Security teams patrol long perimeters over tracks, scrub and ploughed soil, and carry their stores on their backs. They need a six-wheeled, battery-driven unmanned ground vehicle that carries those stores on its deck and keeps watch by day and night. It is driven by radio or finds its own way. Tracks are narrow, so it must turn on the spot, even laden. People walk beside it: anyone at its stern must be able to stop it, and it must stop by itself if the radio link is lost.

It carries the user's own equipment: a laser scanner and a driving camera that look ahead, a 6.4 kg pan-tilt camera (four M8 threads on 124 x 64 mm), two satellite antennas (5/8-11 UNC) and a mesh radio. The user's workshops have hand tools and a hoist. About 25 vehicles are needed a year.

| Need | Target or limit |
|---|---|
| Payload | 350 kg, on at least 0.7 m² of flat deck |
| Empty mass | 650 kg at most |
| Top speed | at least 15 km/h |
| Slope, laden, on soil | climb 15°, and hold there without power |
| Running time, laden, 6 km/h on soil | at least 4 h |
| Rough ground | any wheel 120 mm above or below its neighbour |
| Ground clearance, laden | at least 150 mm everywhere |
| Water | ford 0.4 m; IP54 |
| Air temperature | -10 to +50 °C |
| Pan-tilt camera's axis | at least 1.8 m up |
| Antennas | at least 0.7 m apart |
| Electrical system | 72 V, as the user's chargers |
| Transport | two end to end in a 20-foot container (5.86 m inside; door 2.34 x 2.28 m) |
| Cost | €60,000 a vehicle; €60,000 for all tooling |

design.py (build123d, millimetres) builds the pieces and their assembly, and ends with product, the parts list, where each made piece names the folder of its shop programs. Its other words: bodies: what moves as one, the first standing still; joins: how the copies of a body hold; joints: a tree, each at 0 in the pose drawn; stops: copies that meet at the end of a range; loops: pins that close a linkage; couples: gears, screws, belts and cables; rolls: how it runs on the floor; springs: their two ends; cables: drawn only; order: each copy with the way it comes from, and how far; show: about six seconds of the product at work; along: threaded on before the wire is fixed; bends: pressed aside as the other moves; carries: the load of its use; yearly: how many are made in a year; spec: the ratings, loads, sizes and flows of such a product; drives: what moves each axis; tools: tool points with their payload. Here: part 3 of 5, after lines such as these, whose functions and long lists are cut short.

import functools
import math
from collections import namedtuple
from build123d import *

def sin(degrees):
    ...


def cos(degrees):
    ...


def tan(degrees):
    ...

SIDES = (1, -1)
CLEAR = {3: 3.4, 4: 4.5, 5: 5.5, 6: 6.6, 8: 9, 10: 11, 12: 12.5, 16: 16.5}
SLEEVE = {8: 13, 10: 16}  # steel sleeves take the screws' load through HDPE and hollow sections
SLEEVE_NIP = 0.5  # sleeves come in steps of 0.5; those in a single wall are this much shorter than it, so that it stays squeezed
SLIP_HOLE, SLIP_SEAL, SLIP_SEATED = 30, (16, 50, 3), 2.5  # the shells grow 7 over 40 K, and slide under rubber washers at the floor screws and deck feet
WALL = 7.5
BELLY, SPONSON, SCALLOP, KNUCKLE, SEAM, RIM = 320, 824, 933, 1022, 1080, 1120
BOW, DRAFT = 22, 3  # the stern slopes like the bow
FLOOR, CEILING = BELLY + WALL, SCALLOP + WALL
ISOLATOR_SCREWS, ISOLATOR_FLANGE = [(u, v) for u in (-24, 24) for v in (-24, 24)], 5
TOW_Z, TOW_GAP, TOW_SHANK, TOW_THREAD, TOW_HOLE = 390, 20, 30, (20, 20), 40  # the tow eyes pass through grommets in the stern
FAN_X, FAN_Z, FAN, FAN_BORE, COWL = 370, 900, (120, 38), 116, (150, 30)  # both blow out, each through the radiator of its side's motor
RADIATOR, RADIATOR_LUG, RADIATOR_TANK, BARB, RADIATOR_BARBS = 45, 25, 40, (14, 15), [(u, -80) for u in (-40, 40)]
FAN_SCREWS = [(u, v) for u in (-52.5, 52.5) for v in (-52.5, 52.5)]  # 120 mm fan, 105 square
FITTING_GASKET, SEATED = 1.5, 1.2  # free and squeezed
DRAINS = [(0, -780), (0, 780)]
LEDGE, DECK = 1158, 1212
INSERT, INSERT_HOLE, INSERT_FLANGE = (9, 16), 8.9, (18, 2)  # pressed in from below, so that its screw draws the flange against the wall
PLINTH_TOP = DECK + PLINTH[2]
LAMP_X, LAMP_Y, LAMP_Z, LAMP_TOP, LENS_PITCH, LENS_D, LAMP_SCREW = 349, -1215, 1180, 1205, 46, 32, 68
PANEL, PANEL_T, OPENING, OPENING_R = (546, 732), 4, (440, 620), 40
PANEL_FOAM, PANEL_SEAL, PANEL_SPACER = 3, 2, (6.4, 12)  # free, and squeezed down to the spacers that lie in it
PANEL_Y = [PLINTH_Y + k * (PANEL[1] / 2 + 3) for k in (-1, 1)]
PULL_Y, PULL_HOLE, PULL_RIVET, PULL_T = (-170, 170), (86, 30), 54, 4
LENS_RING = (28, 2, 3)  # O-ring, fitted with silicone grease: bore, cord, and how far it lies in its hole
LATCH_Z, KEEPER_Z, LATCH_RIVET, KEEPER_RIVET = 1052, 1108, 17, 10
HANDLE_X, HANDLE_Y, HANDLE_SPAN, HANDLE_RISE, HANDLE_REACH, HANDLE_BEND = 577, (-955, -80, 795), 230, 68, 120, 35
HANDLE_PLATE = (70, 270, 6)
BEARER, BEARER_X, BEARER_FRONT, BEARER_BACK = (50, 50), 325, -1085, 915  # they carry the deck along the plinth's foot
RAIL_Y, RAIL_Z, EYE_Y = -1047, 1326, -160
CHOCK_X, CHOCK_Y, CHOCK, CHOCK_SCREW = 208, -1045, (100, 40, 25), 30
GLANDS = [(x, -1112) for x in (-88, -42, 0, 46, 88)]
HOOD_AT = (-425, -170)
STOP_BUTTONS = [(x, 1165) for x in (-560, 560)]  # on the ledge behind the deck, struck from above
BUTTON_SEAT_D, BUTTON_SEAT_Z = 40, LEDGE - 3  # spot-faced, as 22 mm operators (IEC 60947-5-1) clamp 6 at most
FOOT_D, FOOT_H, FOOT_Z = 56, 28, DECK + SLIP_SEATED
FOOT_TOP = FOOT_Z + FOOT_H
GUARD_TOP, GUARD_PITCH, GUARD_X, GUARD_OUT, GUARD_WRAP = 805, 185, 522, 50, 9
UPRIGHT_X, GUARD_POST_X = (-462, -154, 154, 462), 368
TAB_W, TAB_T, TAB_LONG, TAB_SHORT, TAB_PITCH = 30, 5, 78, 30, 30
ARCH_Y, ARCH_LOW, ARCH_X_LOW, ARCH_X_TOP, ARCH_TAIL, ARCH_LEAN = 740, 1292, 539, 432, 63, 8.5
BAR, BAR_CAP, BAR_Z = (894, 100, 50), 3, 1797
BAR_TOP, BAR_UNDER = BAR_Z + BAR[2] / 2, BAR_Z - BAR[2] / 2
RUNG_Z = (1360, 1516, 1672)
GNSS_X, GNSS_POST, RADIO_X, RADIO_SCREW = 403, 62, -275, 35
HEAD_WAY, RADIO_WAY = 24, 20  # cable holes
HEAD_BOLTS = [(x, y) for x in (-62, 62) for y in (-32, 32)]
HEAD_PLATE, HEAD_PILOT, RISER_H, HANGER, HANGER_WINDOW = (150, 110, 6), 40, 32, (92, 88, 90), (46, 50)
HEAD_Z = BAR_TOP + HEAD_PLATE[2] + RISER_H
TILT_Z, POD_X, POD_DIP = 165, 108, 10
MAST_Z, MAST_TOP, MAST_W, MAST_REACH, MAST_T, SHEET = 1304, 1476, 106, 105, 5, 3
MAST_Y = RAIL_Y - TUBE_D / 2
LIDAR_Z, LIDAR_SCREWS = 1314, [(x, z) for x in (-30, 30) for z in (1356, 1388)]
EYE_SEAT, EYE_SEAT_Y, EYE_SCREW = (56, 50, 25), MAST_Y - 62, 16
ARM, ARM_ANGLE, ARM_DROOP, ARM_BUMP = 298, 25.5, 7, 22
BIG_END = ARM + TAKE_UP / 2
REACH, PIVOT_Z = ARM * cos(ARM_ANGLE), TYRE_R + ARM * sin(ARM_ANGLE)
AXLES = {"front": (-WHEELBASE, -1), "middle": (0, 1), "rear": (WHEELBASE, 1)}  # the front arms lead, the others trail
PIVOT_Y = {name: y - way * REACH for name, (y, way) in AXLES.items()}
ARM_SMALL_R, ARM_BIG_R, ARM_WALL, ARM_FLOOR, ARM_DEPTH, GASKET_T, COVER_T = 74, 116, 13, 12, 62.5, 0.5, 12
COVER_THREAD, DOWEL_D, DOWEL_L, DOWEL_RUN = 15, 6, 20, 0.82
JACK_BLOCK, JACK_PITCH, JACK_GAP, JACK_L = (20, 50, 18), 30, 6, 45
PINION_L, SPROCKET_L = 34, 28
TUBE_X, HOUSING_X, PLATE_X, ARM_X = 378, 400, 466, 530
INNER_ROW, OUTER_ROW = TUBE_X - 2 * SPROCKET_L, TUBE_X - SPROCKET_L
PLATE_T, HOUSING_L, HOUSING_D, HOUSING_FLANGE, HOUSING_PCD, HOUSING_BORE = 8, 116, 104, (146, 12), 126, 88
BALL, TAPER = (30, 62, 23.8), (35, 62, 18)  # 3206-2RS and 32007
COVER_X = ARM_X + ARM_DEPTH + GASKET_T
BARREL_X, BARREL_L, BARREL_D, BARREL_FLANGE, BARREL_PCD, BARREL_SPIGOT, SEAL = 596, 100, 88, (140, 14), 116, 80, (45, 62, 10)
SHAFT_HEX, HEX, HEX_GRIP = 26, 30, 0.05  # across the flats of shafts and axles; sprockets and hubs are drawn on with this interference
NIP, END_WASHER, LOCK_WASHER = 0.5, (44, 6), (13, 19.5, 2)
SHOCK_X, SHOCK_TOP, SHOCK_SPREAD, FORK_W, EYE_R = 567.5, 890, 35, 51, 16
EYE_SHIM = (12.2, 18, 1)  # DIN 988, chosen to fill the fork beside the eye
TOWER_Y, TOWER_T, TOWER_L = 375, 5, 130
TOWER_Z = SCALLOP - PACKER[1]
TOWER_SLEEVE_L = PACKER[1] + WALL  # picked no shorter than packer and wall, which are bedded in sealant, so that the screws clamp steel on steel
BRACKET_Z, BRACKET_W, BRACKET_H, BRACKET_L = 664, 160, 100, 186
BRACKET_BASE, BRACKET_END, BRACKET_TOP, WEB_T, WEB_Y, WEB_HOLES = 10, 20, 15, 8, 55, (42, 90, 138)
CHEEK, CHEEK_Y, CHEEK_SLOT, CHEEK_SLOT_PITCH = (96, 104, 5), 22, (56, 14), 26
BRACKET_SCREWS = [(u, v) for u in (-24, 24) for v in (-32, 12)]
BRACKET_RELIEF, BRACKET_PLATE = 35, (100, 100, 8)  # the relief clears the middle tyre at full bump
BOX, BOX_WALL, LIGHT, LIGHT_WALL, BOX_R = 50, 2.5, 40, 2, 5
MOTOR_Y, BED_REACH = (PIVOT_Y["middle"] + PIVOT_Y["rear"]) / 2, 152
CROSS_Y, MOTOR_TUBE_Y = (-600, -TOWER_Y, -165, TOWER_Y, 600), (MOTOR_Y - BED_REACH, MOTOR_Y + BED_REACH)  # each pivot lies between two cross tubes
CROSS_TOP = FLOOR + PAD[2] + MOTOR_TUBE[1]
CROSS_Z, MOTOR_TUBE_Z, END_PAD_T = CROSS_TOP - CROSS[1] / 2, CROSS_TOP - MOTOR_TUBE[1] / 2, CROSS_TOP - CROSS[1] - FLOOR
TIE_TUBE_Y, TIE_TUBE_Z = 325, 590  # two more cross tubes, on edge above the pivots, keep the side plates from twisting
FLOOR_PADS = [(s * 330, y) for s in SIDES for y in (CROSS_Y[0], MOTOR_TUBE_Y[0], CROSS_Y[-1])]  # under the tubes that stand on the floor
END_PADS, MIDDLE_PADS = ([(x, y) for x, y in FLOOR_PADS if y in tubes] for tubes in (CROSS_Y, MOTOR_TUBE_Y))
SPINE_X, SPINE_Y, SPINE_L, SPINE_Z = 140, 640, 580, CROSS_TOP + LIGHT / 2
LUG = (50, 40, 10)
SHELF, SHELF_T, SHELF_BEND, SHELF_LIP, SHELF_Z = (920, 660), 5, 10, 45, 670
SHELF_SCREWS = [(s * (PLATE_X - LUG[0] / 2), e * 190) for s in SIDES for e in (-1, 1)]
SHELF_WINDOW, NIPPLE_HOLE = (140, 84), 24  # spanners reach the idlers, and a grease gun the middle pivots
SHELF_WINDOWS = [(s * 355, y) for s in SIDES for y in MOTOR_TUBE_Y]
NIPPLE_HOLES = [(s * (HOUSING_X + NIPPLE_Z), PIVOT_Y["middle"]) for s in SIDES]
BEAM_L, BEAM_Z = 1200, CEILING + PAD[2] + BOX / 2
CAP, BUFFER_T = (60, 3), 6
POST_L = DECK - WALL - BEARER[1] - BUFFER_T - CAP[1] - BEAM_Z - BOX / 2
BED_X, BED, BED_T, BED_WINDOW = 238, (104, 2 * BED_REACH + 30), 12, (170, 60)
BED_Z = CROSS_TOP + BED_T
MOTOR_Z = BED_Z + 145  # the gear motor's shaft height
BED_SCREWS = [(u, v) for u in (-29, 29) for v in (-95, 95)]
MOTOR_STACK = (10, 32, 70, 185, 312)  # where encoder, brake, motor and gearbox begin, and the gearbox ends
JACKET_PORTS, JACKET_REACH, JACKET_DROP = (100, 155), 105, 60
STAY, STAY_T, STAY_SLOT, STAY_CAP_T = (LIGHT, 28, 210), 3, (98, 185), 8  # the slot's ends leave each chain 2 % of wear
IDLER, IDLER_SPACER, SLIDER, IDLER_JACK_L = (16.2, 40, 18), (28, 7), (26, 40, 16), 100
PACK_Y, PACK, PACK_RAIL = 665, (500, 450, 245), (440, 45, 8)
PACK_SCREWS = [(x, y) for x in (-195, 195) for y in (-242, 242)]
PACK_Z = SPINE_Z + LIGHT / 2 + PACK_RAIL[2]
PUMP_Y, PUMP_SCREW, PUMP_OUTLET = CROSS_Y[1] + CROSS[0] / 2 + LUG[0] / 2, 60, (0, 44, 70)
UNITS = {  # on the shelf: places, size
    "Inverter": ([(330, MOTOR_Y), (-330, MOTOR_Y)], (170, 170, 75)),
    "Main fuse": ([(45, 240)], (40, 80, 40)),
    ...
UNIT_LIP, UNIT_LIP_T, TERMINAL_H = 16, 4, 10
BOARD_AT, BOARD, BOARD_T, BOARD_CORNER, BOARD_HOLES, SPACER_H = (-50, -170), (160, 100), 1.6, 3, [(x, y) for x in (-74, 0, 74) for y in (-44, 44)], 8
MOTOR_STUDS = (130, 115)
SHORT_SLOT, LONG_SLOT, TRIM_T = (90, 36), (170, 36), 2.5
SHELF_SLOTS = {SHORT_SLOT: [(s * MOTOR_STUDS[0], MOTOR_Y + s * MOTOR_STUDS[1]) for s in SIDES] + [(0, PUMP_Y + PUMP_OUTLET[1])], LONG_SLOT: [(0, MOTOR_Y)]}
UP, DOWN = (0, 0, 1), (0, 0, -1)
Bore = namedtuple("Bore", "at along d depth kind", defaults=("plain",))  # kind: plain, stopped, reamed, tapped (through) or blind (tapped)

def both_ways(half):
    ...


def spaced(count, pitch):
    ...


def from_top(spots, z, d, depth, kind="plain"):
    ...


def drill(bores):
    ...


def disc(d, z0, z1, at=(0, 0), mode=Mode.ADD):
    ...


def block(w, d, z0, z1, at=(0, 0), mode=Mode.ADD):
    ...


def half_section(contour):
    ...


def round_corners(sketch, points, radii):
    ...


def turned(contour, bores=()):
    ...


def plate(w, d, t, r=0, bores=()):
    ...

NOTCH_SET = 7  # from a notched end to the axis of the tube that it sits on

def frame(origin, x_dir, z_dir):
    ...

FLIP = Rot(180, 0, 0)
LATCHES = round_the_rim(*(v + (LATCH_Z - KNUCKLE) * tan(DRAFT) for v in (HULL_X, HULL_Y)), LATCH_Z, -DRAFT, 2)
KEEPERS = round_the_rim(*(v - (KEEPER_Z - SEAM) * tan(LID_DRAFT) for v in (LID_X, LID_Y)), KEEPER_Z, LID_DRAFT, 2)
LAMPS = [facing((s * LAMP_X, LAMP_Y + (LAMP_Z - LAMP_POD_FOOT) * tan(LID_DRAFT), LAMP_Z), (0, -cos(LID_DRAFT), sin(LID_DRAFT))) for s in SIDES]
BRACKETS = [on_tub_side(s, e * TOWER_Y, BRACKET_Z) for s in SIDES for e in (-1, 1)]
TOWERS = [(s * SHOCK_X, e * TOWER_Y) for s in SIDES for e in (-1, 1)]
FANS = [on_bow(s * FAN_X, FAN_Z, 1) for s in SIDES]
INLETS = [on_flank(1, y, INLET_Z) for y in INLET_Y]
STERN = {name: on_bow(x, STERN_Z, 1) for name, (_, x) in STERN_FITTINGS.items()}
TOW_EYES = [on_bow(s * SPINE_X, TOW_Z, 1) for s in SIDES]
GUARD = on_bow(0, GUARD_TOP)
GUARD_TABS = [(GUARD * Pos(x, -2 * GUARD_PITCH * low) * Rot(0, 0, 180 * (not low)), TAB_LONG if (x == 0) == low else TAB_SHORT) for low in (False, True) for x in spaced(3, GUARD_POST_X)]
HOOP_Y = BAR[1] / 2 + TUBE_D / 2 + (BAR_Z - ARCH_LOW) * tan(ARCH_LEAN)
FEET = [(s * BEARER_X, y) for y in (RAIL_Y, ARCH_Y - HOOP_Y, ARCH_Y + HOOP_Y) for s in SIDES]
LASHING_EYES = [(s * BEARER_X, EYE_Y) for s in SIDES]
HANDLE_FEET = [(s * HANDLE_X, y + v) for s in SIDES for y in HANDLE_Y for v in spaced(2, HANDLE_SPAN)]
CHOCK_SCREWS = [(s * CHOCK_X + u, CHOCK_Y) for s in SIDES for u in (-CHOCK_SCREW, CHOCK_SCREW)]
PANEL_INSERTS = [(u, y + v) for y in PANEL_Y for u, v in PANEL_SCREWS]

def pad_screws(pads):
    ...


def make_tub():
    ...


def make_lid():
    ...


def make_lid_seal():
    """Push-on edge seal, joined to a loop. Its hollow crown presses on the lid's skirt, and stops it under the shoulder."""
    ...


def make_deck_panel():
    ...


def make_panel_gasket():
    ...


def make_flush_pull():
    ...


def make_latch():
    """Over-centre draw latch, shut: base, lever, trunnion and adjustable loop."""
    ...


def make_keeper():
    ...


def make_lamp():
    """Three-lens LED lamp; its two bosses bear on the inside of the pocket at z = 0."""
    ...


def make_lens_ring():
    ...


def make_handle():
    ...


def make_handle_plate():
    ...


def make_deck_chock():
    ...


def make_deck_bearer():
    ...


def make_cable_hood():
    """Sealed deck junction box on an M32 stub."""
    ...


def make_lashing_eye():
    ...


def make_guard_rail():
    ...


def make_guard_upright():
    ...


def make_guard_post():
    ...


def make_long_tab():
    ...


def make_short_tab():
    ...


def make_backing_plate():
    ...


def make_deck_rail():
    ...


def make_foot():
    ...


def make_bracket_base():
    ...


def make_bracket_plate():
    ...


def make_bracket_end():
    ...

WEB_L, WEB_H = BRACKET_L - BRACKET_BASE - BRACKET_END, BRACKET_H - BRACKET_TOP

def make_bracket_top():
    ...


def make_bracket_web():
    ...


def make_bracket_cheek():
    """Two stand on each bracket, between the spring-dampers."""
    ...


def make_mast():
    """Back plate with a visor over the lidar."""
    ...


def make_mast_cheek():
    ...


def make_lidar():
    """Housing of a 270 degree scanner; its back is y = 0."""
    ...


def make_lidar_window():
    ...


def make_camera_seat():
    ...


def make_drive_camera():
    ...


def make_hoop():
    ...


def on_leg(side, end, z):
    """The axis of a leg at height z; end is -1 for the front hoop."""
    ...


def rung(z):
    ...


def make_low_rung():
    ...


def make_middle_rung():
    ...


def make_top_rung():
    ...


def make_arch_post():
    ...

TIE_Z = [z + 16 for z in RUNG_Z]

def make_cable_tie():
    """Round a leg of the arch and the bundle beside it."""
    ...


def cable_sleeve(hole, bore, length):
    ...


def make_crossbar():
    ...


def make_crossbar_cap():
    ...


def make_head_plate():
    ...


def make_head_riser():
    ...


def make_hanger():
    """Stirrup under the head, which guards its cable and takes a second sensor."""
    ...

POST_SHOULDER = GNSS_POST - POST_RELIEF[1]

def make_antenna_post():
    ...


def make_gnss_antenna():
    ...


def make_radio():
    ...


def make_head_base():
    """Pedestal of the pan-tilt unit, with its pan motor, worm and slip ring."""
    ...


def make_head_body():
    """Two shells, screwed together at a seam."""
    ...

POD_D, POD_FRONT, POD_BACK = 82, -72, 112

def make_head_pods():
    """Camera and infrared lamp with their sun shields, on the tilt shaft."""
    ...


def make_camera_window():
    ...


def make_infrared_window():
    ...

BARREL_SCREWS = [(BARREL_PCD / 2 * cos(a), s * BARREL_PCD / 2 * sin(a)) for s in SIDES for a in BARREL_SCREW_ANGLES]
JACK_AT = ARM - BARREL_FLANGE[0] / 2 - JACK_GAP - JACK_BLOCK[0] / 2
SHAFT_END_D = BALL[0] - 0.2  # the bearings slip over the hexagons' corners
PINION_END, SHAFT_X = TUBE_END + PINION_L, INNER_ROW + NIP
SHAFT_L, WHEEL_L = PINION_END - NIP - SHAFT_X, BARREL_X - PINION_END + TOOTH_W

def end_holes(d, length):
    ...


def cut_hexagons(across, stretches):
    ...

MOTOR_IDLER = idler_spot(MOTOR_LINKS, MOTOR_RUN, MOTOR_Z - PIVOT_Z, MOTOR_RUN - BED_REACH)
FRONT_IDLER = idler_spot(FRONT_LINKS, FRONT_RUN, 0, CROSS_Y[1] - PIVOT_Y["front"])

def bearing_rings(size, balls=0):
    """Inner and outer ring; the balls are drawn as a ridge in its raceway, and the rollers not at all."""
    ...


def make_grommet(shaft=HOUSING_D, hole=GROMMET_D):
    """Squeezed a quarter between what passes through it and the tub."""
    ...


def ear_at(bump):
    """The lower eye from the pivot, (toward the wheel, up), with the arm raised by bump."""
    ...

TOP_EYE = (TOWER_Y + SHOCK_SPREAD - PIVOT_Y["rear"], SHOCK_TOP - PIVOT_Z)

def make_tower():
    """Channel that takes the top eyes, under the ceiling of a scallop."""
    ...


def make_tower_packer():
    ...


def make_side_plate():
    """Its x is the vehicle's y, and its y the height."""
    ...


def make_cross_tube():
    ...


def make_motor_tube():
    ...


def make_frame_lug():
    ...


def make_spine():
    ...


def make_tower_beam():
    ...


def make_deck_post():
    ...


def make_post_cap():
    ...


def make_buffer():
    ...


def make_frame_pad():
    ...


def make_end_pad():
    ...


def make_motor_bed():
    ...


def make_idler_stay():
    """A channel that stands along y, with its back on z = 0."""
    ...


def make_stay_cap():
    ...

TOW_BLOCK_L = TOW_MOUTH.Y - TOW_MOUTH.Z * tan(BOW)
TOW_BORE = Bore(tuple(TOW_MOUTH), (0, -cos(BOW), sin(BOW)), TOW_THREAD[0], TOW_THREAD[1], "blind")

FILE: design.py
def make_tow_block():
    """On the end of a rear spine; its face lies along the stern."""
    half = LIGHT / 2
    with BuildPart() as tow:
        with BuildSketch(Plane.YZ):
            Polygon((0, -half), (TOW_BLOCK_L - half * tan(BOW), -half), (TOW_BLOCK_L + half * tan(BOW), half), (0, half), align=None)
        extrude(amount=half, both=True)
        drill([TOW_BORE])
    return tow.part


TOW_SHANK_L = TOW_GAP + 12


def make_tow_eye():
    d, long = TOW_THREAD
    with BuildPart() as eye:
        revolve(half_section([(0, -long), (d, -long, 1.5), (d, 0), (TOW_SHANK, 0), (TOW_SHANK, TOW_SHANK_L + 6, 3), (0, TOW_SHANK_L + 6)]), Axis.Z)
        with Locations((0, 0, TOW_SHANK_L + 26)):
            Torus(24, 7, rotation=(90, 0, 0))
    return eye.part


RAIL_SCREWS = [(x, 0) for x, y in PACK_SCREWS if y > 0]


def rail_holes():
    return from_top(RAIL_SCREWS, PACK_RAIL[2], 8, PACK_RAIL[2], "tapped")


def make_battery_rail():
    return plate(*PACK_RAIL, bores=rail_holes())


PACK_LIP, PACK_POLES = 6, [(-60, -180), (0, -180), (60, -180)]  # plus, signal plug, minus


def make_battery():
    """With two lifting eyes."""
    with BuildPart() as pack:
        block(*PACK[:2], 0, PACK[2])
        fillet(pack.edges().filter_by(Axis.Z), 12)
        block(PACK[0] - 40, PACK[1] - 130, PACK[2] - 3, PACK[2], (0, 40), Mode.SUBTRACT)
        block(PACK_RAIL[0], PACK[1] + 70, 0, PACK_LIP)
        for at in PACK_POLES:
            disc(28, PACK[2], PACK[2] + TERMINAL_H, at)
        with Locations(*[(s * (PACK[0] / 2 - 50), 0, PACK[2] + 14) for s in SIDES]):
            Torus(17, 5, rotation=(90, 0, 0))
        drill(from_top(PACK_SCREWS, PACK_LIP, CLEAR[8], PACK_LIP))
    return pack.part


def unit_screws(size):
    across = spaced(2, size[0] - 30) if size[0] > 120 else [0]
    return [(u, s * (size[1] + UNIT_LIP) / 2) for u in across for s in SIDES]


UNIT_SCREWS = [(x + u, y + v) for places, size in UNITS.values() for x, y in places for u, v in unit_screws(size)]
BOARD_POSTS = [(BOARD_AT[0] + u, BOARD_AT[1] + v) for u, v in BOARD_HOLES]


def shelf_holes():
    return from_top(UNIT_SCREWS, 0, 5, SHELF_T, "tapped") + from_top(BOARD_POSTS, 0, 3, SHELF_T, "tapped")


def shelf_cutouts():
    with BuildSketch() as cutouts:
        for spots, d in ((SHELF_SCREWS, CLEAR[8]), (NIPPLE_HOLES, NIPPLE_HOLE)):
            with Locations(*spots):
                Circle(d / 2)
        with Locations(*SHELF_WINDOWS):
            RectangleRounded(*SHELF_WINDOW, 15)
        for slot, spots in SHELF_SLOTS.items():
            with Locations(*spots):
                SlotOverall(*slot)
    return cutouts.sketch


def make_shelf():
    """It carries the electrics and spreads the inverters' heat; its top is z = 0."""
    cutouts = shelf_cutouts()
    with BuildPart() as shelf:
        with BuildSketch(Plane.YZ) as profile:
            w = SHELF[1] / 2
            half = [(w - SHELF_T, -SHELF_T), (w - SHELF_T, -SHELF_LIP), (w, -SHELF_LIP), (w, 0)]
            Polygon(*both_ways(half), align=None)
            round_corners(profile, half[::3], (SHELF_BEND, SHELF_BEND + SHELF_T))
        extrude(amount=SHELF[0] / 2, both=True)
        extrude(cutouts, SHELF_T, DOWN, mode=Mode.SUBTRACT)
        drill(shelf_holes())
    return shelf.part


def make_slot_grommet(slot):
    """It lines a slot of the shelf, whose top is z = 0."""
    with BuildPart() as grommet:
        for grow, z0, z1, mode in ((TRIM_T, -SHELF_T - 2, -SHELF_T, Mode.ADD), (0, -SHELF_T, 0, Mode.ADD), (TRIM_T, 0, 2, Mode.ADD), (-TRIM_T, -SHELF_T - 2, 2, Mode.SUBTRACT)):
            with BuildSketch(Plane.XY.offset(z0)):
                SlotOverall(*(v + 2 * grow for v in slot))
            extrude(amount=z1 - z0, mode=mode)
    return grommet.part


def make_unit(name):
    """A cased unit with two mounting lips and a terminal strip along its top; the large ones are finned."""
    w, d, h = size = UNITS[name][1]
    with BuildPart() as unit:
        block(w, d, 0, h)
        fillet(unit.edges().filter_by(Axis.Z), 4)
        block(w - 8, d + 2 * UNIT_LIP, 0, UNIT_LIP_T)
        block(min(w - 10, 60), d - 16, h, h + TERMINAL_H)
        if w > 120:
            with Locations(*[(s * u, 0, 0) for s in SIDES for u in range(38, w // 2 - 8, 10)]):
                block(6, d, h - 16, h, mode=Mode.SUBTRACT)
        drill(from_top(unit_screws(size), UNIT_LIP_T, CLEAR[5], UNIT_LIP_T))
    return unit.part


def make_control_board():
    return plate(*BOARD, BOARD_T, BOARD_CORNER, from_top(BOARD_HOLES, BOARD_T, 3.2, BOARD_T))


def make_board_spacer():
    return turned([(3.2, 0), (6, 0), (6, SPACER_H), (3.2, SPACER_H)])


def make_bilge_pump():
    """It hangs by its strap from two lugs."""
    with BuildPart() as pump:
        block(2 * PUMP_SCREW + 30, 30, 0, 4)
        disc(70, FLOOR + 4 - CROSS_TOP, 50, (0, 20))
        disc(19, 50, PUMP_OUTLET[2], PUMP_OUTLET[:2])
        drill(from_top([(s * PUMP_SCREW, 0) for s in SIDES], 4, CLEAR[8], 4))
    return pump.part


# ---------------------------------------------------------------- geared brake motor, along z from the centre plane
FOOT_T, MOTOR_D, GEARBOX_D, BRAKE_D, LEVER_H = 14, 200, 150, 130, 22


def make_gearbox_case():
    z0, z1 = MOTOR_STACK[3:]
    drop = MOTOR_Z - BED_Z
    with BuildPart() as case:
        revolve(half_section([(25.1, z0), (MOTOR_D, z0), (MOTOR_D, z0 + 5), (GEARBOX_D, z0 + 5), (GEARBOX_D, z1, 8), (42.1, z1), (42.1, z1 - 25), (124, z1 - 25), (124, z0 + 15), (25.1, z0 + 15)]), Axis.Z)
        block(110, drop - 66, BED_X - 36, BED_X + 42, (0, -(drop + 66) / 2))
        block(226, FOOT_T, BED_X - 42, BED_X + 42, (0, FOOT_T / 2 - drop))
        drill([Bore((v, -drop, BED_X + u), (0, 1, 0), CLEAR[10], FOOT_T) for u, v in BED_SCREWS])
    return case.part


OUTPUT_END = TUBE_X - NIP


def make_gearbox_output():
    """Planet carrier with its hexagon shaft; the teeth and bearings of the bought unit are left out."""
    z0, z1 = MOTOR_STACK[3:]
    with BuildPart() as output:
        revolve(half_section([(0, z0 + 51), (25.4, z0 + 51), (25.4, z0 + 15.1), (116, z0 + 15.1), (116, z1 - 25.1), (42, z1 - 25.1), (42, INNER_ROW), (SHAFT_END_D, INNER_ROW), (SHAFT_END_D, OUTPUT_END, 1), (0, OUTPUT_END)]), Axis.Z)
        drill(end_holes(12, OUTPUT_END)[1:])
        cut_hexagons(SHAFT_HEX, [(INNER_ROW, OUTPUT_END)])
    return output.part


def make_motor_stator():
    """In a water jacket with ports to either side; the forward pair is plugged."""
    z0, z1 = MOTOR_STACK[2:4]
    with BuildPart() as stator:
        revolve(half_section([(25.1, z0), (MOTOR_D, z0, 6), (MOTOR_D, z1), (25.1, z1), (25.1, z1 - 14), (111, z1 - 14), (111, z0 + 14), (25.1, z0 + 14)]), Axis.Z)
        with Locations(*[Location((s * (JACKET_REACH - 32), -JACKET_DROP, z), (0, 90 * s, 0)) for s in SIDES for z in JACKET_PORTS]):
            disc(22, -10, 32 - BARB[1])
            disc(BARB[0], 0, 32)
        block(56, 70, MOTOR_STUDS[0] - 42, MOTOR_STUDS[0] + 42, (MOTOR_STUDS[1] - 6, 0))
    return stator.part


def make_motor_rotor():
    """Shaft with brake disc, magnet drum and the blank of its sun gear."""
    encoder, brake, motor, gearbox, _ = MOTOR_STACK
    return turned([(0, encoder + 6), (12, encoder + 6), (12, brake + 4), (25, brake + 4), (25, motor - 16), (100, motor - 16), (100, motor - 6), (25, motor - 6), (25, motor + 14.1), (110, motor + 14.1), (110, gearbox - 14.1), (25, gearbox - 14.1), (25, gearbox + 50), (0, gearbox + 50)])


def make_brake():
    """With its release lever on top."""
    z0, z1 = MOTOR_STACK[1:3]
    with BuildPart() as brake:
        revolve(half_section([(13, z0), (BRAKE_D, z0, 4), (BRAKE_D, z1), (26, z1), (26, z1 - 5.7), (104, z1 - 5.7), (104, z1 - 16.3), (26, z1 - 16.3), (26, z0 + 3), (13, z0 + 3)]), Axis.Z)
        block(16, 2 * LEVER_H, z0 + 5, z0 + 15, (0, BRAKE_D / 2))
    return brake.part


def make_encoder():
    z0, z1 = MOTOR_STACK[:2]
    return turned([(0, z0), (60, z0, 2), (60, z1), (13, z1), (13, z0 + 5), (0, z0 + 5)])


# ---------------------------------------------------------------- hull fittings, on z = 0 with their thread to -z
STUB, DRAIN_STUB, DRAIN_FLANGE, PLUG_THREAD = 24, 16, 4, (14, 12)
CONTACT_BLOCK, ISOLATOR_BODY = (30, 40, 34), (68, 68, 70)


def fitting(d, head):
    return turned([(0, -STUB), (d, -STUB), (d, 0), *head])


def make_fitting_gasket(d):
    return make_washer(d, round(1.4 * d), FITTING_GASKET)


def make_stop_button():
    return fitting(22, [(34, 0), (34, 8), (22, 10), (22, 20), (42, 22), (42, 32, 4), (0, 34)])


def make_contact_block():
    """Its collar clips on the end of the button's stub."""
    w, d, h = CONTACT_BLOCK
    with BuildPart() as body:
        block(w, d, -STUB - h, 7 - STUB)
        fillet(body.edges().filter_by(Axis.Z), 3)
        disc(22, -STUB, 0, mode=Mode.SUBTRACT)
    return body.part


def make_isolator_handle():
    with BuildPart() as handle:
        add(plate(*ISOLATOR_BODY[:2], ISOLATOR_FLANGE, 6, from_top(ISOLATOR_SCREWS, ISOLATOR_FLANGE, CLEAR[5], ISOLATOR_FLANGE)))
        disc(46, ISOLATOR_FLANGE, 14)
        block(56, 12, 14, 32)
        disc(22, -WALL, 0)
    return handle.part


def make_isolator_body():
    """Four screws clamp the wall between it and its handle's flange."""
    w, d, h = ISOLATOR_BODY
    with BuildPart() as body:
        block(w, d, -h, 0)
        fillet(body.edges().filter_by(Axis.Z), 4)
        drill(from_top(ISOLATOR_SCREWS, 0, 5, 12, "blind"))
    return body.part


def make_release_handle():
    """Pulled and turned, it holds both brakes off for towing."""
    with BuildPart() as handle:
        add(fitting(22, [(34, 0), (34, 6, 1), (12, 6), (12, 24), (0, 24)]))
        with Locations((0, 0, 28)):
            Cylinder(8, 70, rotation=(0, 90, 0))
    return handle.part


def make_radiator():
    """Finned core over a header tank with its pump; it lies against the fan at z = 0."""
    side = FAN[0]
    with BuildPart() as radiator:
        block(side, side + RADIATOR_TANK, -RADIATOR, 0, (0, -RADIATOR_TANK / 2))
        fillet(radiator.edges().filter_by(Axis.Z), 6)
        with Locations(*[(u, 0) for u in spaced(9, 10)]):
            block(7, side - 16, -RADIATOR, 0, mode=Mode.SUBTRACT)
        for at in RADIATOR_BARBS:
            disc(BARB[0], -RADIATOR - BARB[1], -RADIATOR, at)
        with Locations(*FAN_SCREWS):
            disc(CLEAR[4], -RADIATOR, 0, mode=Mode.SUBTRACT)
            disc(9, -RADIATOR, -RADIATOR_LUG, mode=Mode.SUBTRACT)
    return radiator.part


def make_fan():
    """Frame, hub and blades are drawn as one."""
    side, deep = FAN
    with BuildPart() as fan:
        add(plate(side, side, deep, 6, from_top([(0, 0)], deep, FAN_BORE - 2, deep) + from_top(FAN_SCREWS, deep, CLEAR[4], deep)))
        disc(50, 0, deep - 2)
        with PolarLocations(0, 4, 45):
            block(side - 2, 6, 0, 4)
        with Locations((0, 0, deep / 2 + 2)):
            with PolarLocations(38, 7):
                Box(32, 26, 2, rotation=(45, 0, 0))
    return fan.part


def make_fan_cowl():
    """Louvres over a filter mat."""
    side, high = COWL
    with BuildPart() as cowl:
        add(plate(side, side, high, 8, from_top([(0, 0)], 12, FAN_BORE, 12) + from_top(FAN_SCREWS, 12, 4, 12)))
        block(side - 8, side - 8, 12, high - 8, mode=Mode.SUBTRACT)
        with Locations(*[(0, v, high - 4) for v in spaced(8, 16)]):
            Box(side - 24, 7, 24, rotation=(45, 0, 0), mode=Mode.SUBTRACT)
    return cowl.part


def make_bilge_outlet():
    return turned([(15, -STUB), (22, -STUB), (22, 0), (38, 0), (38, 5, 2), (15, 5)])


def make_charge_socket():
    return fitting(32, [(56, 0), (56, 6), (46, 6), (46, 28, 3), (0, 28)])


def make_drain_socket():
    return turned([(PLUG_THREAD[0], -DRAIN_STUB), (22, -DRAIN_STUB), (22, 0), (34, 0), (34, DRAIN_FLANGE, 1), (PLUG_THREAD[0], DRAIN_FLANGE)])


def make_drain_plug():
    d, length = PLUG_THREAD
    with BuildPart() as plug:
        revolve(half_section([(0, -length), (d, -length, 1), (d, 0), (19, 0), (19, 3, 0.5), (0, 3)]), Axis.Z)
        hexagon(6, -3, 3, Mode.SUBTRACT)
    return plug.part


def make_gland():
    with BuildPart() as gland:  # M16, long thread
        disc(16, -16, 0)
        hexagon(20, 0, 5)
        revolve(half_section([(0, 5), (20, 5), (20, 24, 3), (0, 24)]), Axis.Z)
        disc(9, -16, 24, mode=Mode.SUBTRACT)
    return gland.part


PANEL_NUT_T = 6


def make_panel_nut(d):
    with BuildPart() as nut:
        hexagon(d + 8, 0, PANEL_NUT_T)
        disc(d, 0, PANEL_NUT_T, mode=Mode.SUBTRACT)
    return nut.part


# ---------------------------------------------------------------- standard fasteners
CAP_HEAD = {3: (5.5, 2.5), 4: (7, 3), 5: (8.5, 4), 6: (10, 5), 8: (13, 6), 10: (16, 8)}
BUTTON_HEAD = {4: (7.6, 2.2, 2.5), 6: (10.5, 3.3, 4), 8: (14, 4.4, 5)}
HEX_HEAD = {8: (13, 5.3), 10: (16, 6.4), 12: (18, 7.5), 16: (24, 10)}
NUT_H = {8: (6.8, 9.2), 10: (8.4, 11.4), 12: (10.8, 14.4)}
WASHERS = {4: (4.3, 9, 0.8), 8: (8.4, 16, 1.6), 10: (10.5, 20, 2), 12: (13, 24, 2.5)}
WIDE_WASHERS = {8: (8.4, 24, 2), 10: (10.5, 50, 3)}


def hexagon(across, z0, z1, mode=Mode.ADD):
    with BuildSketch(Plane.XY.offset(z0)) as outline:
        RegularPolygon(across / 2, 6, major_radius=False)
    extrude(outline.sketch, z1 - z0, mode=mode)


def make_screw(standard, d, length):
    with BuildPart() as screw:
        revolve(half_section([(0, -length), (d, -length, min(0.12 * d, 0.6)), (d, 0), (0, 0)]), Axis.Z)
        if standard == "ISO4762":
            head, key = CAP_HEAD[d]
            revolve(half_section([(0, 0), (head, 0), (head, d, d / 10), (0, d)]), Axis.Z)
            hexagon(key, 0.45 * d, d, Mode.SUBTRACT)
        elif standard == "ISO7380":
            head, high, key = BUTTON_HEAD[d]
            revolve(half_section([(0, 0), (head, 0), (head, 0.15 * high), (0.9 * head, 0.4 * high), (0.5 * head, high), (0, high)]), Axis.Z)
            hexagon(key, 0.4 * high, high, Mode.SUBTRACT)
        else:
            hexagon(HEX_HEAD[d][0], 0, HEX_HEAD[d][1])
    return screw.part


def make_nut(d):
    across, (high, collar) = HEX_HEAD[d][0], NUT_H[d]
    with BuildPart() as nut:
        hexagon(across, 0, high)
        revolve(half_section([(0, high), (0.94 * across, high), (0.8 * across, collar), (0, collar)]), Axis.Z)
        disc(d, 0, collar, mode=Mode.SUBTRACT)
    return nut.part


def make_plain_nut(d):
    with BuildPart() as nut:
        hexagon(HEX_HEAD[d][0], 0, NUT_H[d][0])
        disc(d, 0, NUT_H[d][0], mode=Mode.SUBTRACT)
    return nut.part


def make_washer(bore, d, t):
    return turned([(bore, 0), (d, 0), (d, t), (bore, t)])


def make_sleeve(d, length):
    return make_washer(CLEAR[d], SLEEVE[d], length)


RIVET_GRIP = WALL + 2


def make_rivet(grip):
    return turned([(0, 2.4), (4.6, 1.6), (7, 0), (4, 0), (4, -grip), (7, -grip), (4.6, -grip - 1.6), (0, -grip - 2.4)])


def make_insert():
    """Blind and knurled; its flange lies under the wall, whose top is z = 0."""
    (d, long), (flange, t) = INSERT, INSERT_FLANGE
    return turned([(6, 0), (d, 0, 0.5), (d, -WALL), (flange, -WALL), (flange, -WALL - t), (d, -WALL - t), (d, -long, 1), (0, -long), (0, 2 - long), (6, 2 - long)])


def make_dowel():
    return turned([(0, 0), (DOWEL_D, 0, 0.6), (DOWEL_D, DOWEL_L, 0.6), (0, DOWEL_L)])


# ---------------------------------------------------------------- places
Corner = namedtuple("Corner", "name side axle way hand pivot arm hub strut")
SIDE_NAMES = {1: "left", -1: "right"}
TURN = Rot(0, 0, 90)


def across(side, y, z):
    """z points outboard from the centre plane, y up."""
    return frame((0, y, z), (0, side, 0), (side, 0, 0))


def corner(side, axle):
    way, y = AXLES[axle][1], PIVOT_Y[axle]
    arm = frame((0, y, PIVOT_Z), (0, way * cos(ARM_ANGLE), -sin(ARM_ANGLE)), (side, 0, 0))
    top, low = (Vector(side * (SHOCK_X - EYE_SHIM[2] / 2), y + way * u, PIVOT_Z + v) for u, v in (TOP_EYE, ear_at(0)))
    return Corner(f"{SIDE_NAMES[side]} {axle}", side, axle, way, side * way, across(side, y, PIVOT_Z), arm, arm * Pos(ARM, 0), frame(top, (1, 0, 0), top - low))


CORNERS = [corner(side, axle) for side in SIDES for axle in AXLES]
MOTORS = [across(side, MOTOR_Y, MOTOR_Z) for side in SIDES]


def out(z):
    return Pos(0, 0, z)


def back(z):
    return Pos(0, 0, z) * FLIP


def each(part, *places):
    """At every corner: its arm, hub, pivot or strut, then each of places."""
    return [getattr(c, part) * p for c in CORNERS for p in places]


def at_all(spots, place):
    return [Pos(x, y) * place for x, y in spots]


def within(places, *more):
    return [p * q for p in places for q in more]


def chain_place(side, row, a, b):
    """x runs from sprocket a to b, and y is up."""
    return frame((side * (row + SPROCKET_L / 2), *a), (0, b[0] - a[0], b[1] - a[1]), (math.copysign(1, b[0] - a[0]), 0, 0))


PIVOTS = {name: (y, PIVOT_Z) for name, y in PIVOT_Y.items()}
MOTOR_CHAINS = [chain_place(s, row, PIVOTS[axle], (MOTOR_Y, MOTOR_Z)) for s in SIDES for axle, row in (("middle", INNER_ROW), ("rear", OUTER_ROW))]
FRONT_CHAINS = [chain_place(s, OUTER_ROW, PIVOTS["front"], PIVOTS["middle"]) for s in SIDES]
IDLER_SPOTS = [(OUTER_ROW, CROSS_Y[1], FRONT_IDLER[0]), (INNER_ROW, MOTOR_TUBE_Y[0], MOTOR_IDLER[0]), (OUTER_ROW, MOTOR_TUBE_Y[1], MOTOR_IDLER[0])]  # in the order of the axles
STAY_OFF = IDLER[2] / 2 + IDLER_SPACER[1]
IDLERS = [across(s, y, PIVOT_Z + height) * out(row + SPROCKET_L / 2) for s in SIDES for row, y, height in IDLER_SPOTS]
STAYS = [across(s, y, CROSS_TOP) * out(row + SPROCKET_L / 2 + STAY_OFF) for s in SIDES for row, y, _ in IDLER_SPOTS]
UPRIGHT_TURN, ALONG_TURN = Rot(-90, 0, 0), Rot(0, -90, 0)
JACKS = each("arm", Pos(JACK_AT, 0, COVER_X + COVER_T))
JACK_FACES = within(JACKS, Pos(-JACK_BLOCK[0] / 2, 0, JACK_BLOCK[2] / 2) * ALONG_TURN)
BARREL_BOLTS = each("arm", *at_all(BARREL_SCREWS, Pos(BIG_END, 0, COVER_X + COVER_T + BARREL_FLANGE[1])))
SHAFT_ENDS = each("arm", back(INNER_ROW), out(PINION_END)) + each("hub", back(BARREL_X - WHEEL_L)) + within(MOTORS, out(TUBE_X))
POSTS = [(s * BEARER_X, e * TOWER_Y) for s in SIDES for e in (-1, 1)]
POST_TOP = BEAM_Z + BOX / 2 + POST_L
PACKS = [Pos(0, e * PACK_Y, PACK_Z) * Rot(0, 0, 90 - 90 * e) for e in (-1, 1)]
PACK_ENDS = [p * Pos(0, y) for p in PACKS for x, y in PACK_SCREWS if x > 0]
PUMP = Pos(0, PUMP_Y, CROSS_TOP)
PUMP_FEET = [PUMP * Pos(s * PUMP_SCREW, 0) for s in SIDES]
RELEASE, OUTLET, CHARGER = (STERN[name] * out(SEATED) for name in ("Release handle", "Bilge outlet", "Charge socket"))

BUTTONS, RADIATORS = at_all(STOP_BUTTONS, out(BUTTON_SEAT_Z + SEATED)), within(FANS, out(-WALL - FAN[1]))
DRAIN_SOCKETS = at_all(DRAINS, back(BELLY - SEATED))
HOOD, MAST, HEAD = Pos(*HOOD_AT, DECK + SEATED), Pos(0, MAST_Y, MAST_Z), Pos(0, ARCH_Y, HEAD_Z)
FITTINGS = {16: at_all(GLANDS, out(DECK + SEATED)), 22: [RELEASE, OUTLET, *DRAIN_SOCKETS, *BUTTONS], 32: [CHARGER, HOOD]}  # by thread
PODS = HEAD * out(TILT_Z) * Rot(POD_DIP, 0, 0)
PANEL_TOP = PLINTH_TOP + PANEL_SEAL + PANEL_T
PULLS = [Pos(0, y + v, PANEL_TOP) for y in PANEL_Y for v in PULL_Y]
TAB_BOLTS = [p * Pos(0, run + v) for p, run in GUARD_TABS for v in (0, TAB_PITCH)]
GNSS = [(s * GNSS_X, ARCH_Y) for s in SIDES]
UNDER_DECK, SLEEVE_L, SLIP_SLEEVE_L = DECK - WALL, WALL - SLEEVE_NIP, WALL + SLIP_SEATED
LEG_WAY = on_leg(-1, -1, BAR_Z) - on_leg(-1, -1, ARCH_LOW)


def rungs(z):
    return [frame(on_leg(s, -1, z) + Vector(0, ARCH_Y - on_leg(s, -1, z).Y - rung(z)[0] / 2, 0), (-s * (ARCH_X_LOW - ARCH_X_TOP), 0, BAR_Z - ARCH_LOW), (0, 1, 0)) for s in SIDES]


def top_eye(c):
    """In the middle of the tower's fork; z points outboard."""
    return c.strut * Rot(0, 90 * c.side, 0) * out(EYE_SHIM[2] / 2)


def tabs(run):
    return [p * Pos(0, (run + TAB_PITCH) / 2) for p, r in GUARD_TABS if r == run]


def copies(piece, places):
    return [piece.moved(p) for p in places]


if __name__ == "__main__":
    ball_inner, ball_outer = bearing_rings(BALL, 6)
    taper_cone, taper_cup = bearing_rings(TAPER)
    assembly = Compound(children=[
        make_tub(),  # Tub-1
        out(RIM) * make_lid_seal(),  # Lid seal-1
        make_lid(),  # Lid-1
        *copies(make_latch(), LATCHES),  # Latch
        *copies(make_keeper(), KEEPERS),  # Keeper
        *copies(make_rivet(RIVET_GRIP), within(LATCHES, *at_all([(-LATCH_RIVET, 0), (LATCH_RIVET, 0)], out(2))) + within(KEEPERS, *at_all([(-KEEPER_RIVET, 0), (KEEPER_RIVET, 0)], out(2)))),  # Rivet
        *copies(make_rivet(PULL_T + PANEL_T), within(PULLS, *at_all([(-PULL_RIVET, 0), (PULL_RIVET, 0)], out(PULL_T)))),  # Pull rivet
        *copies(make_lamp(), within(LAMPS, out(-WALL))),  # Lamp
        *copies(make_lens_ring(), within(LAMPS, *[Pos(u, 0, LENS_RING[2] - WALL) for u in spaced(3, LENS_PITCH)])),  # Lens ring
        *copies(make_washer(*WASHERS[4]), within(LAMPS, Pos(-LAMP_SCREW, 0), Pos(LAMP_SCREW, 0))),  # Lamp washer
        *copies(make_screw("ISO7380", 4, 16), within(LAMPS, *[Pos(s * LAMP_SCREW, 0, WASHERS[4][2]) for s in (-1, 1)])),  # Lamp screw
        *copies(make_panel_gasket(), [Pos(0, y, PLINTH_TOP) for y in PANEL_Y]),  # Panel gasket
        *copies(make_deck_panel(), [Pos(0, y, PLINTH_TOP + PANEL_SEAL) for y in PANEL_Y]),  # Deck panel
        *copies(make_flush_pull(), PULLS),  # Flush pull
        *copies(make_insert(), at_all(PANEL_INSERTS, out(PLINTH_TOP))),  # Insert
        *copies(make_washer(*PANEL_SPACER, PANEL_SEAL), at_all(PANEL_INSERTS, out(PLINTH_TOP))),  # Panel spacer
        *copies(make_screw("ISO7380", 6, 16), at_all(PANEL_INSERTS, out(PANEL_TOP))),  # Panel screw
        *copies(make_handle(), [Pos(s * HANDLE_X, y, DECK) * Rot(0, 0, 90 - 90 * s) for s in SIDES for y in HANDLE_Y]),  # Handle
        *copies(make_deck_chock(), [Pos(s * CHOCK_X, CHOCK_Y, DECK) for s in SIDES]),  # Deck chock
        *copies(make_sleeve(8, SLEEVE_L), at_all(HANDLE_FEET + CHOCK_SCREWS, out(UNDER_DECK)) + within(TAB_BOLTS, out(-WALL)) + within(BRACKETS, *at_all(BRACKET_SCREWS, out(-WALL)))),  # Small wall sleeve
        *copies(make_sleeve(10, SLEEVE_L), at_all(LASHING_EYES, out(UNDER_DECK))),  # Large wall sleeve
        *copies(make_sleeve(10, SLIP_SLEEVE_L), at_all(FEET, out(UNDER_DECK)) + at_all(pad_screws(FLOOR_PADS), back(FLOOR))),  # Slip sleeve
        *copies(make_washer(*SLIP_SEAL), at_all(FEET, out(DECK)) + at_all(pad_screws(FLOOR_PADS), back(BELLY))),  # Slip seal
        *copies(make_handle_plate(), [Pos(s * HANDLE_X, y, UNDER_DECK - HANDLE_PLATE[2]) for s in SIDES for y in HANDLE_Y]),  # Handle plate
        *copies(make_screw("ISO4762", 8, 25), at_all(HANDLE_FEET, back(UNDER_DECK - HANDLE_PLATE[2]))),  # Handle screw
        *copies(make_washer(*WIDE_WASHERS[8]), at_all(CHOCK_SCREWS, back(UNDER_DECK))),  # Deck washer
        *copies(make_screw("ISO4762", 8, 20), at_all(CHOCK_SCREWS, back(UNDER_DECK - WIDE_WASHERS[8][2]))),  # Deck screw
        *copies(make_deck_bearer(), [Pos(s * BEARER_X, (BEARER_FRONT + BEARER_BACK) / 2, UNDER_DECK - BEARER[1] / 2) * TURN for s in SIDES]),  # Deck bearer
        *copies(make_screw("ISO4762", 10, 25), at_all(FEET + LASHING_EYES, back(UNDER_DECK - BOX_WALL))),  # Foot screw
        *copies(make_lashing_eye(), at_all(LASHING_EYES, out(DECK))),  # Lashing eye
        HOOD * make_cable_hood(),  # Cable hood-1
        *copies(make_gland(), FITTINGS[16]),  # Gland
        *copies(make_fitting_gasket(16), within(FITTINGS[16], out(-SEATED))),  # Gland gasket
        *copies(make_panel_nut(16), within(FITTINGS[16], back(-SEATED - WALL))),  # Gland nut
        *copies(make_foot(), at_all(FEET, out(FOOT_Z))),  # Foot
        Pos(0, RAIL_Y, FOOT_TOP) * make_deck_rail(),  # Deck rail-1
        MAST * make_mast(),  # Mast-1
        *copies(make_mast_cheek(), [MAST * frame((x, -MAST_T, 0), (0, -1, 0), (-1, 0, 0)) for x in (MAST_W / 2, SHEET - MAST_W / 2)]),  # Mast cheek
        Pos(0, MAST_Y - MAST_T, LIDAR_Z) * make_lidar(),  # Lidar-1
        Pos(0, MAST_Y - MAST_T - 56, LIDAR_Z + 89) * make_lidar_window(),  # Lidar window-1
        *copies(make_screw("ISO4762", 5, 12), [Pos(x, MAST_Y, z) * Rot(-90, 0, 0) for x, z in LIDAR_SCREWS]),  # Lidar screw
        Pos(0, EYE_SEAT_Y, MAST_TOP) * make_camera_seat(),  # Camera seat-1
        Pos(0, EYE_SEAT_Y, MAST_TOP + EYE_SEAT[2]) * make_drive_camera(),  # Drive camera-1
        *copies(make_screw("ISO4762", 5, 40), at_all([(s * EYE_SCREW, EYE_SEAT_Y) for s in SIDES], back(MAST_TOP - MAST_T))),  # Camera screw
        *copies(make_arch_post(), at_all(FEET[2:], out(FOOT_TOP))),  # Arch post
        *copies(make_hoop(), [Pos(0, ARCH_Y + e * HOOP_Y, ARCH_LOW) * Rot(90 + e * ARCH_LEAN, 0, 0) for e in (-1, 1)]),  # Hoop
        *copies(make_low_rung(), rungs(RUNG_Z[0])),  # Low rung
        *copies(make_middle_rung(), rungs(RUNG_Z[1])),  # Middle rung
        *copies(make_top_rung(), rungs(RUNG_Z[2])),  # Top rung
        *copies(make_cable_tie(), [frame(on_leg(-1, -1, z), LEG_WAY.cross(Vector(0, -1, 0)), LEG_WAY) for z in TIE_Z]),  # Cable tie
        Pos(0, ARCH_Y, BAR_Z) * make_crossbar(),  # Crossbar-1
        *copies(make_crossbar_cap(), [across(s, ARCH_Y, BAR_Z) * out(BAR[0] / 2) for s in SIDES]),  # Crossbar cap
        *copies(make_antenna_post(), at_all(GNSS, out(BAR_TOP))),  # Antenna post
        *copies(make_screw("ISO4762", 10, 20), at_all(GNSS, back(BAR_TOP - BOX_WALL))),  # Post screw
        *copies(make_gnss_antenna(), at_all(GNSS, out(BAR_TOP + POST_SHOULDER))),  # GNSS antenna
        Pos(RADIO_X, ARCH_Y, BAR_TOP) * make_radio(),  # Radio-1
        *copies(make_screw("ISO4762", 6, 12), at_all([(RADIO_X + s * RADIO_SCREW, ARCH_Y) for s in SIDES], back(BAR_TOP - BOX_WALL))),  # Radio screw
        Pos(RADIO_X, ARCH_Y, BAR_UNDER) * cable_sleeve(RADIO_WAY, 6.2, BAR[2] - 1),  # Radio sleeve-1
        Pos(0, ARCH_Y, BAR_UNDER) * cable_sleeve(HEAD_WAY, 14.4, BAR[2] + 20),  # Head sleeve-1
        Pos(0, ARCH_Y, BAR_TOP) * make_head_plate(),  # Head plate-1
        HEAD * out(-RISER_H) * make_head_riser(),  # Head riser-1
        *copies(make_sleeve(8, RISER_H), within([HEAD], *at_all(HEAD_BOLTS, out(-RISER_H)))),  # Head spacer
        *copies(make_sleeve(8, BAR[2] - BOX_WALL), within([Pos(0, ARCH_Y)], *at_all(HEAD_BOLTS, out(BAR_UNDER)))),  # Crossbar sleeve
        Pos(0, ARCH_Y, BAR_UNDER) * make_hanger(),  # Hanger-1
        *copies(make_screw("ISO4762", 8, 100), within([Pos(0, ARCH_Y)], *at_all(HEAD_BOLTS, back(BAR_UNDER - SHEET)))),  # Head screw
        HEAD * make_head_base(),  # Head base-1
        HEAD * make_head_body(),  # Head body-1
        PODS * make_head_pods(),  # Head pods-1
        PODS * Pos(-POD_X, POD_FRONT + 6) * Rot(90, 0, 0) * make_camera_window(),  # Camera window-1
        PODS * Pos(POD_X, POD_FRONT + 6) * Rot(90, 0, 0) * make_infrared_window(),  # Infrared window-1
        *copies(make_guard_rail(), [GUARD * Pos(0, -k * GUARD_PITCH) for k in range(3)]),  # Guard rail
        *copies(make_guard_upright(), [GUARD * Pos(x, -k * GUARD_PITCH - NOTCH_SET, GUARD_OUT) * Rot(90, 0, 0) for k in range(2) for x in UPRIGHT_X]),  # Guard upright
        *copies(make_guard_post(), [p * out(TAB_T) for p, _ in GUARD_TABS]),  # Guard post
        *copies(make_long_tab(), tabs(TAB_LONG)),  # Long tab
        *copies(make_short_tab(), tabs(TAB_SHORT)),  # Short tab
        *copies(make_backing_plate(), [p * Pos(0, run + TAB_PITCH / 2) * back(-WALL) for p, run in GUARD_TABS]),  # Backing plate
        *copies(make_washer(*WIDE_WASHERS[8]), within(TAB_BOLTS, out(TAB_T))),  # Guard washer
        *copies(make_screw("ISO7380", 8, 25), within(TAB_BOLTS, out(TAB_T + WIDE_WASHERS[8][2]))),  # Guard screw
        *copies(make_bracket_base(), BRACKETS),  # Bracket base
        *copies(make_bracket_web(), within(BRACKETS, *[frame((s * WEB_Y + WEB_T / 2, -BRACKET_TOP / 2, BRACKET_BASE), UP, (-1, 0, 0)) for s in SIDES])),  # Bracket web
        *copies(make_bracket_top(), within(BRACKETS, Pos(0, BRACKET_H / 2, BRACKET_BASE + WEB_L / 2) * Rot(90, 0, 0))),  # Bracket top
        *copies(make_bracket_end(), within(BRACKETS, out(BRACKET_L - BRACKET_END))),  # Bracket end
        *copies(make_bracket_cheek(), within(BRACKETS, *[frame((s * CHEEK_Y + CHEEK[2] / 2, (BRACKET_H + CHEEK[1]) / 2, BRACKET_BASE + CHEEK[0] / 2 + 2), UP, (-1, 0, 0)) for s in SIDES])),  # Bracket cheek
        *copies(make_bracket_plate(), within(BRACKETS, out(-WALL - BRACKET_PLATE[2]))),  # Bracket plate
        *copies(make_screw("ISO4762", 8, 25), within(BRACKETS, *at_all(BRACKET_SCREWS, back(-WALL - BRACKET_PLATE[2])))),  # Bracket screw
        *copies(make_stop_button(), BUTTONS),  # Stop button
        *copies(make_contact_block(), BUTTONS),  # Contact block
        STERN["Isolator"] * make_isolator_handle(),  # Isolator handle-1
        STERN["Isolator"] * out(-WALL) * make_isolator_body(),  # Isolator body-1
        *copies(make_screw("ISO4762", 5, 20), within([STERN["Isolator"]], *at_all(ISOLATOR_SCREWS, out(ISOLATOR_FLANGE)))),  # Isolator screw
        RELEASE * make_release_handle(),  # Release handle-1
        OUTLET * make_bilge_outlet(),  # Bilge outlet-1
        CHARGER * make_charge_socket(),  # Charge socket-1
        *copies(make_drain_socket(), DRAIN_SOCKETS),  # Drain socket
        *copies(make_drain_plug(), within(DRAIN_SOCKETS, out(DRAIN_FLANGE))),  # Drain plug
        *copies(make_fitting_gasket(22), within(FITTINGS[22], out(-SEATED))),  # Small gasket
        *copies(make_fitting_gasket(32), within(FITTINGS[32], out(-SEATED))),  # Large gasket
        *copies(make_panel_nut(22), within(FITTINGS[22][:-2], back(-SEATED - WALL)) + at_all(STOP_BUTTONS, back(LEDGE - WALL))),  # Small panel nut
        *copies(make_panel_nut(32), within(FITTINGS[32], back(-SEATED - WALL))),  # Large panel nut
        *copies(make_fan_cowl(), FANS + INLETS),  # Fan cowl
        *copies(make_fan(), RADIATORS),  # Fan
        *copies(make_radiator(), RADIATORS),  # Radiator
        *copies(make_screw("ISO4762", 4, 80), within(RADIATORS, *at_all(FAN_SCREWS, back(-RADIATOR_LUG)))),  # Fan screw
        *copies(make_washer(*WASHERS[4]), within(INLETS, *at_all(FAN_SCREWS, back(-WALL)))),  # Inlet washer
        *copies(make_screw("ISO7380", 4, 16), within(INLETS, *at_all(FAN_SCREWS, back(-WALL - WASHERS[4][2])))),  # Inlet screw
        *copies(make_side_plate(), [across(1, 0, 0) * out(x) for x in (PLATE_X, -PLATE_X - PLATE_T)]),  # Side plate
        *copies(make_cross_tube(), [Pos(0, y, CROSS_Z) for y in CROSS_Y] + [Pos(0, e * TIE_TUBE_Y, TIE_TUBE_Z) * UPRIGHT_TURN for e in (-1, 1)]),  # Cross tube
        *copies(make_motor_tube(), [Pos(0, y, MOTOR_TUBE_Z) for y in MOTOR_TUBE_Y]),  # Motor tube
        *copies(make_frame_lug(), at_all(SHELF_SCREWS, out(SHELF_Z - SHELF_T - LUG[2])) + within(PUMP_FEET, out(-LUG[2]) * TURN)),  # Frame lug
        *copies(make_spine(), [Pos(s * SPINE_X, e * SPINE_Y, SPINE_Z) * TURN for e in (-1, 1) for s in SIDES]),  # Spine
        *copies(make_tower_beam(), [Pos(0, e * TOWER_Y, BEAM_Z) for e in (-1, 1)]),  # Tower beam
        *copies(make_deck_post(), at_all(POSTS, out(POST_TOP - POST_L / 2) * Rot(0, 90, 0))),  # Deck post
        *copies(make_post_cap(), at_all(POSTS, out(POST_TOP))),  # Post cap
        *copies(make_buffer(), at_all(POSTS, out(POST_TOP + CAP[1]))),  # Buffer
        *copies(make_frame_pad(), at_all(MIDDLE_PADS, out(FLOOR)) + at_all(TOWERS, out(CEILING))),  # Frame pad
        *copies(make_end_pad(), at_all(END_PADS, out(FLOOR))),  # End pad
        *copies(make_motor_bed(), [Pos(s * BED_X, MOTOR_Y, BED_Z - BED_T) for s in SIDES]),  # Motor bed
        *copies(make_idler_stay(), STAYS),  # Idler stay
        *copies(make_stay_cap(), within(STAYS, Pos(0, STAY[2], STAY[1] / 2) * UPRIGHT_TURN)),  # Stay cap
        *copies(make_tow_block(), [Pos(s * SPINE_X, SPINE_Y + SPINE_L / 2, SPINE_Z) for s in SIDES]),  # Tow block
        *copies(make_grommet(TOW_SHANK, TOW_HOLE), TOW_EYES),  # Tow grommet
        *copies(make_tow_eye(), within(TOW_EYES, out(-TOW_GAP))),  # Tow eye
        *copies(make_battery_rail(), within(PACK_ENDS, out(-PACK_RAIL[2]))),  # Battery rail
        *copies(make_washer(*WIDE_WASHERS[10]), at_all(pad_screws(FLOOR_PADS), back(BELLY - SLIP_SEATED))),  # Floor washer
        *copies(make_screw("ISO4017", 10, 25), at_all(pad_screws(FLOOR_PADS), back(BELLY - SLIP_SEATED - WIDE_WASHERS[10][2]))),  # Floor screw
        *copies(make_tower_packer(), [Pos(x, y, TOWER_Z) * Rot(0, 0, 180 * (x < 0)) for x, y in TOWERS]),  # Tower packer
        *copies(make_sleeve(10, TOWER_SLEEVE_L), at_all(pad_screws(TOWERS), out(TOWER_Z))),  # Tower sleeve
        *copies(make_tower(), at_all(TOWERS, out(TOWER_Z))),  # Tower
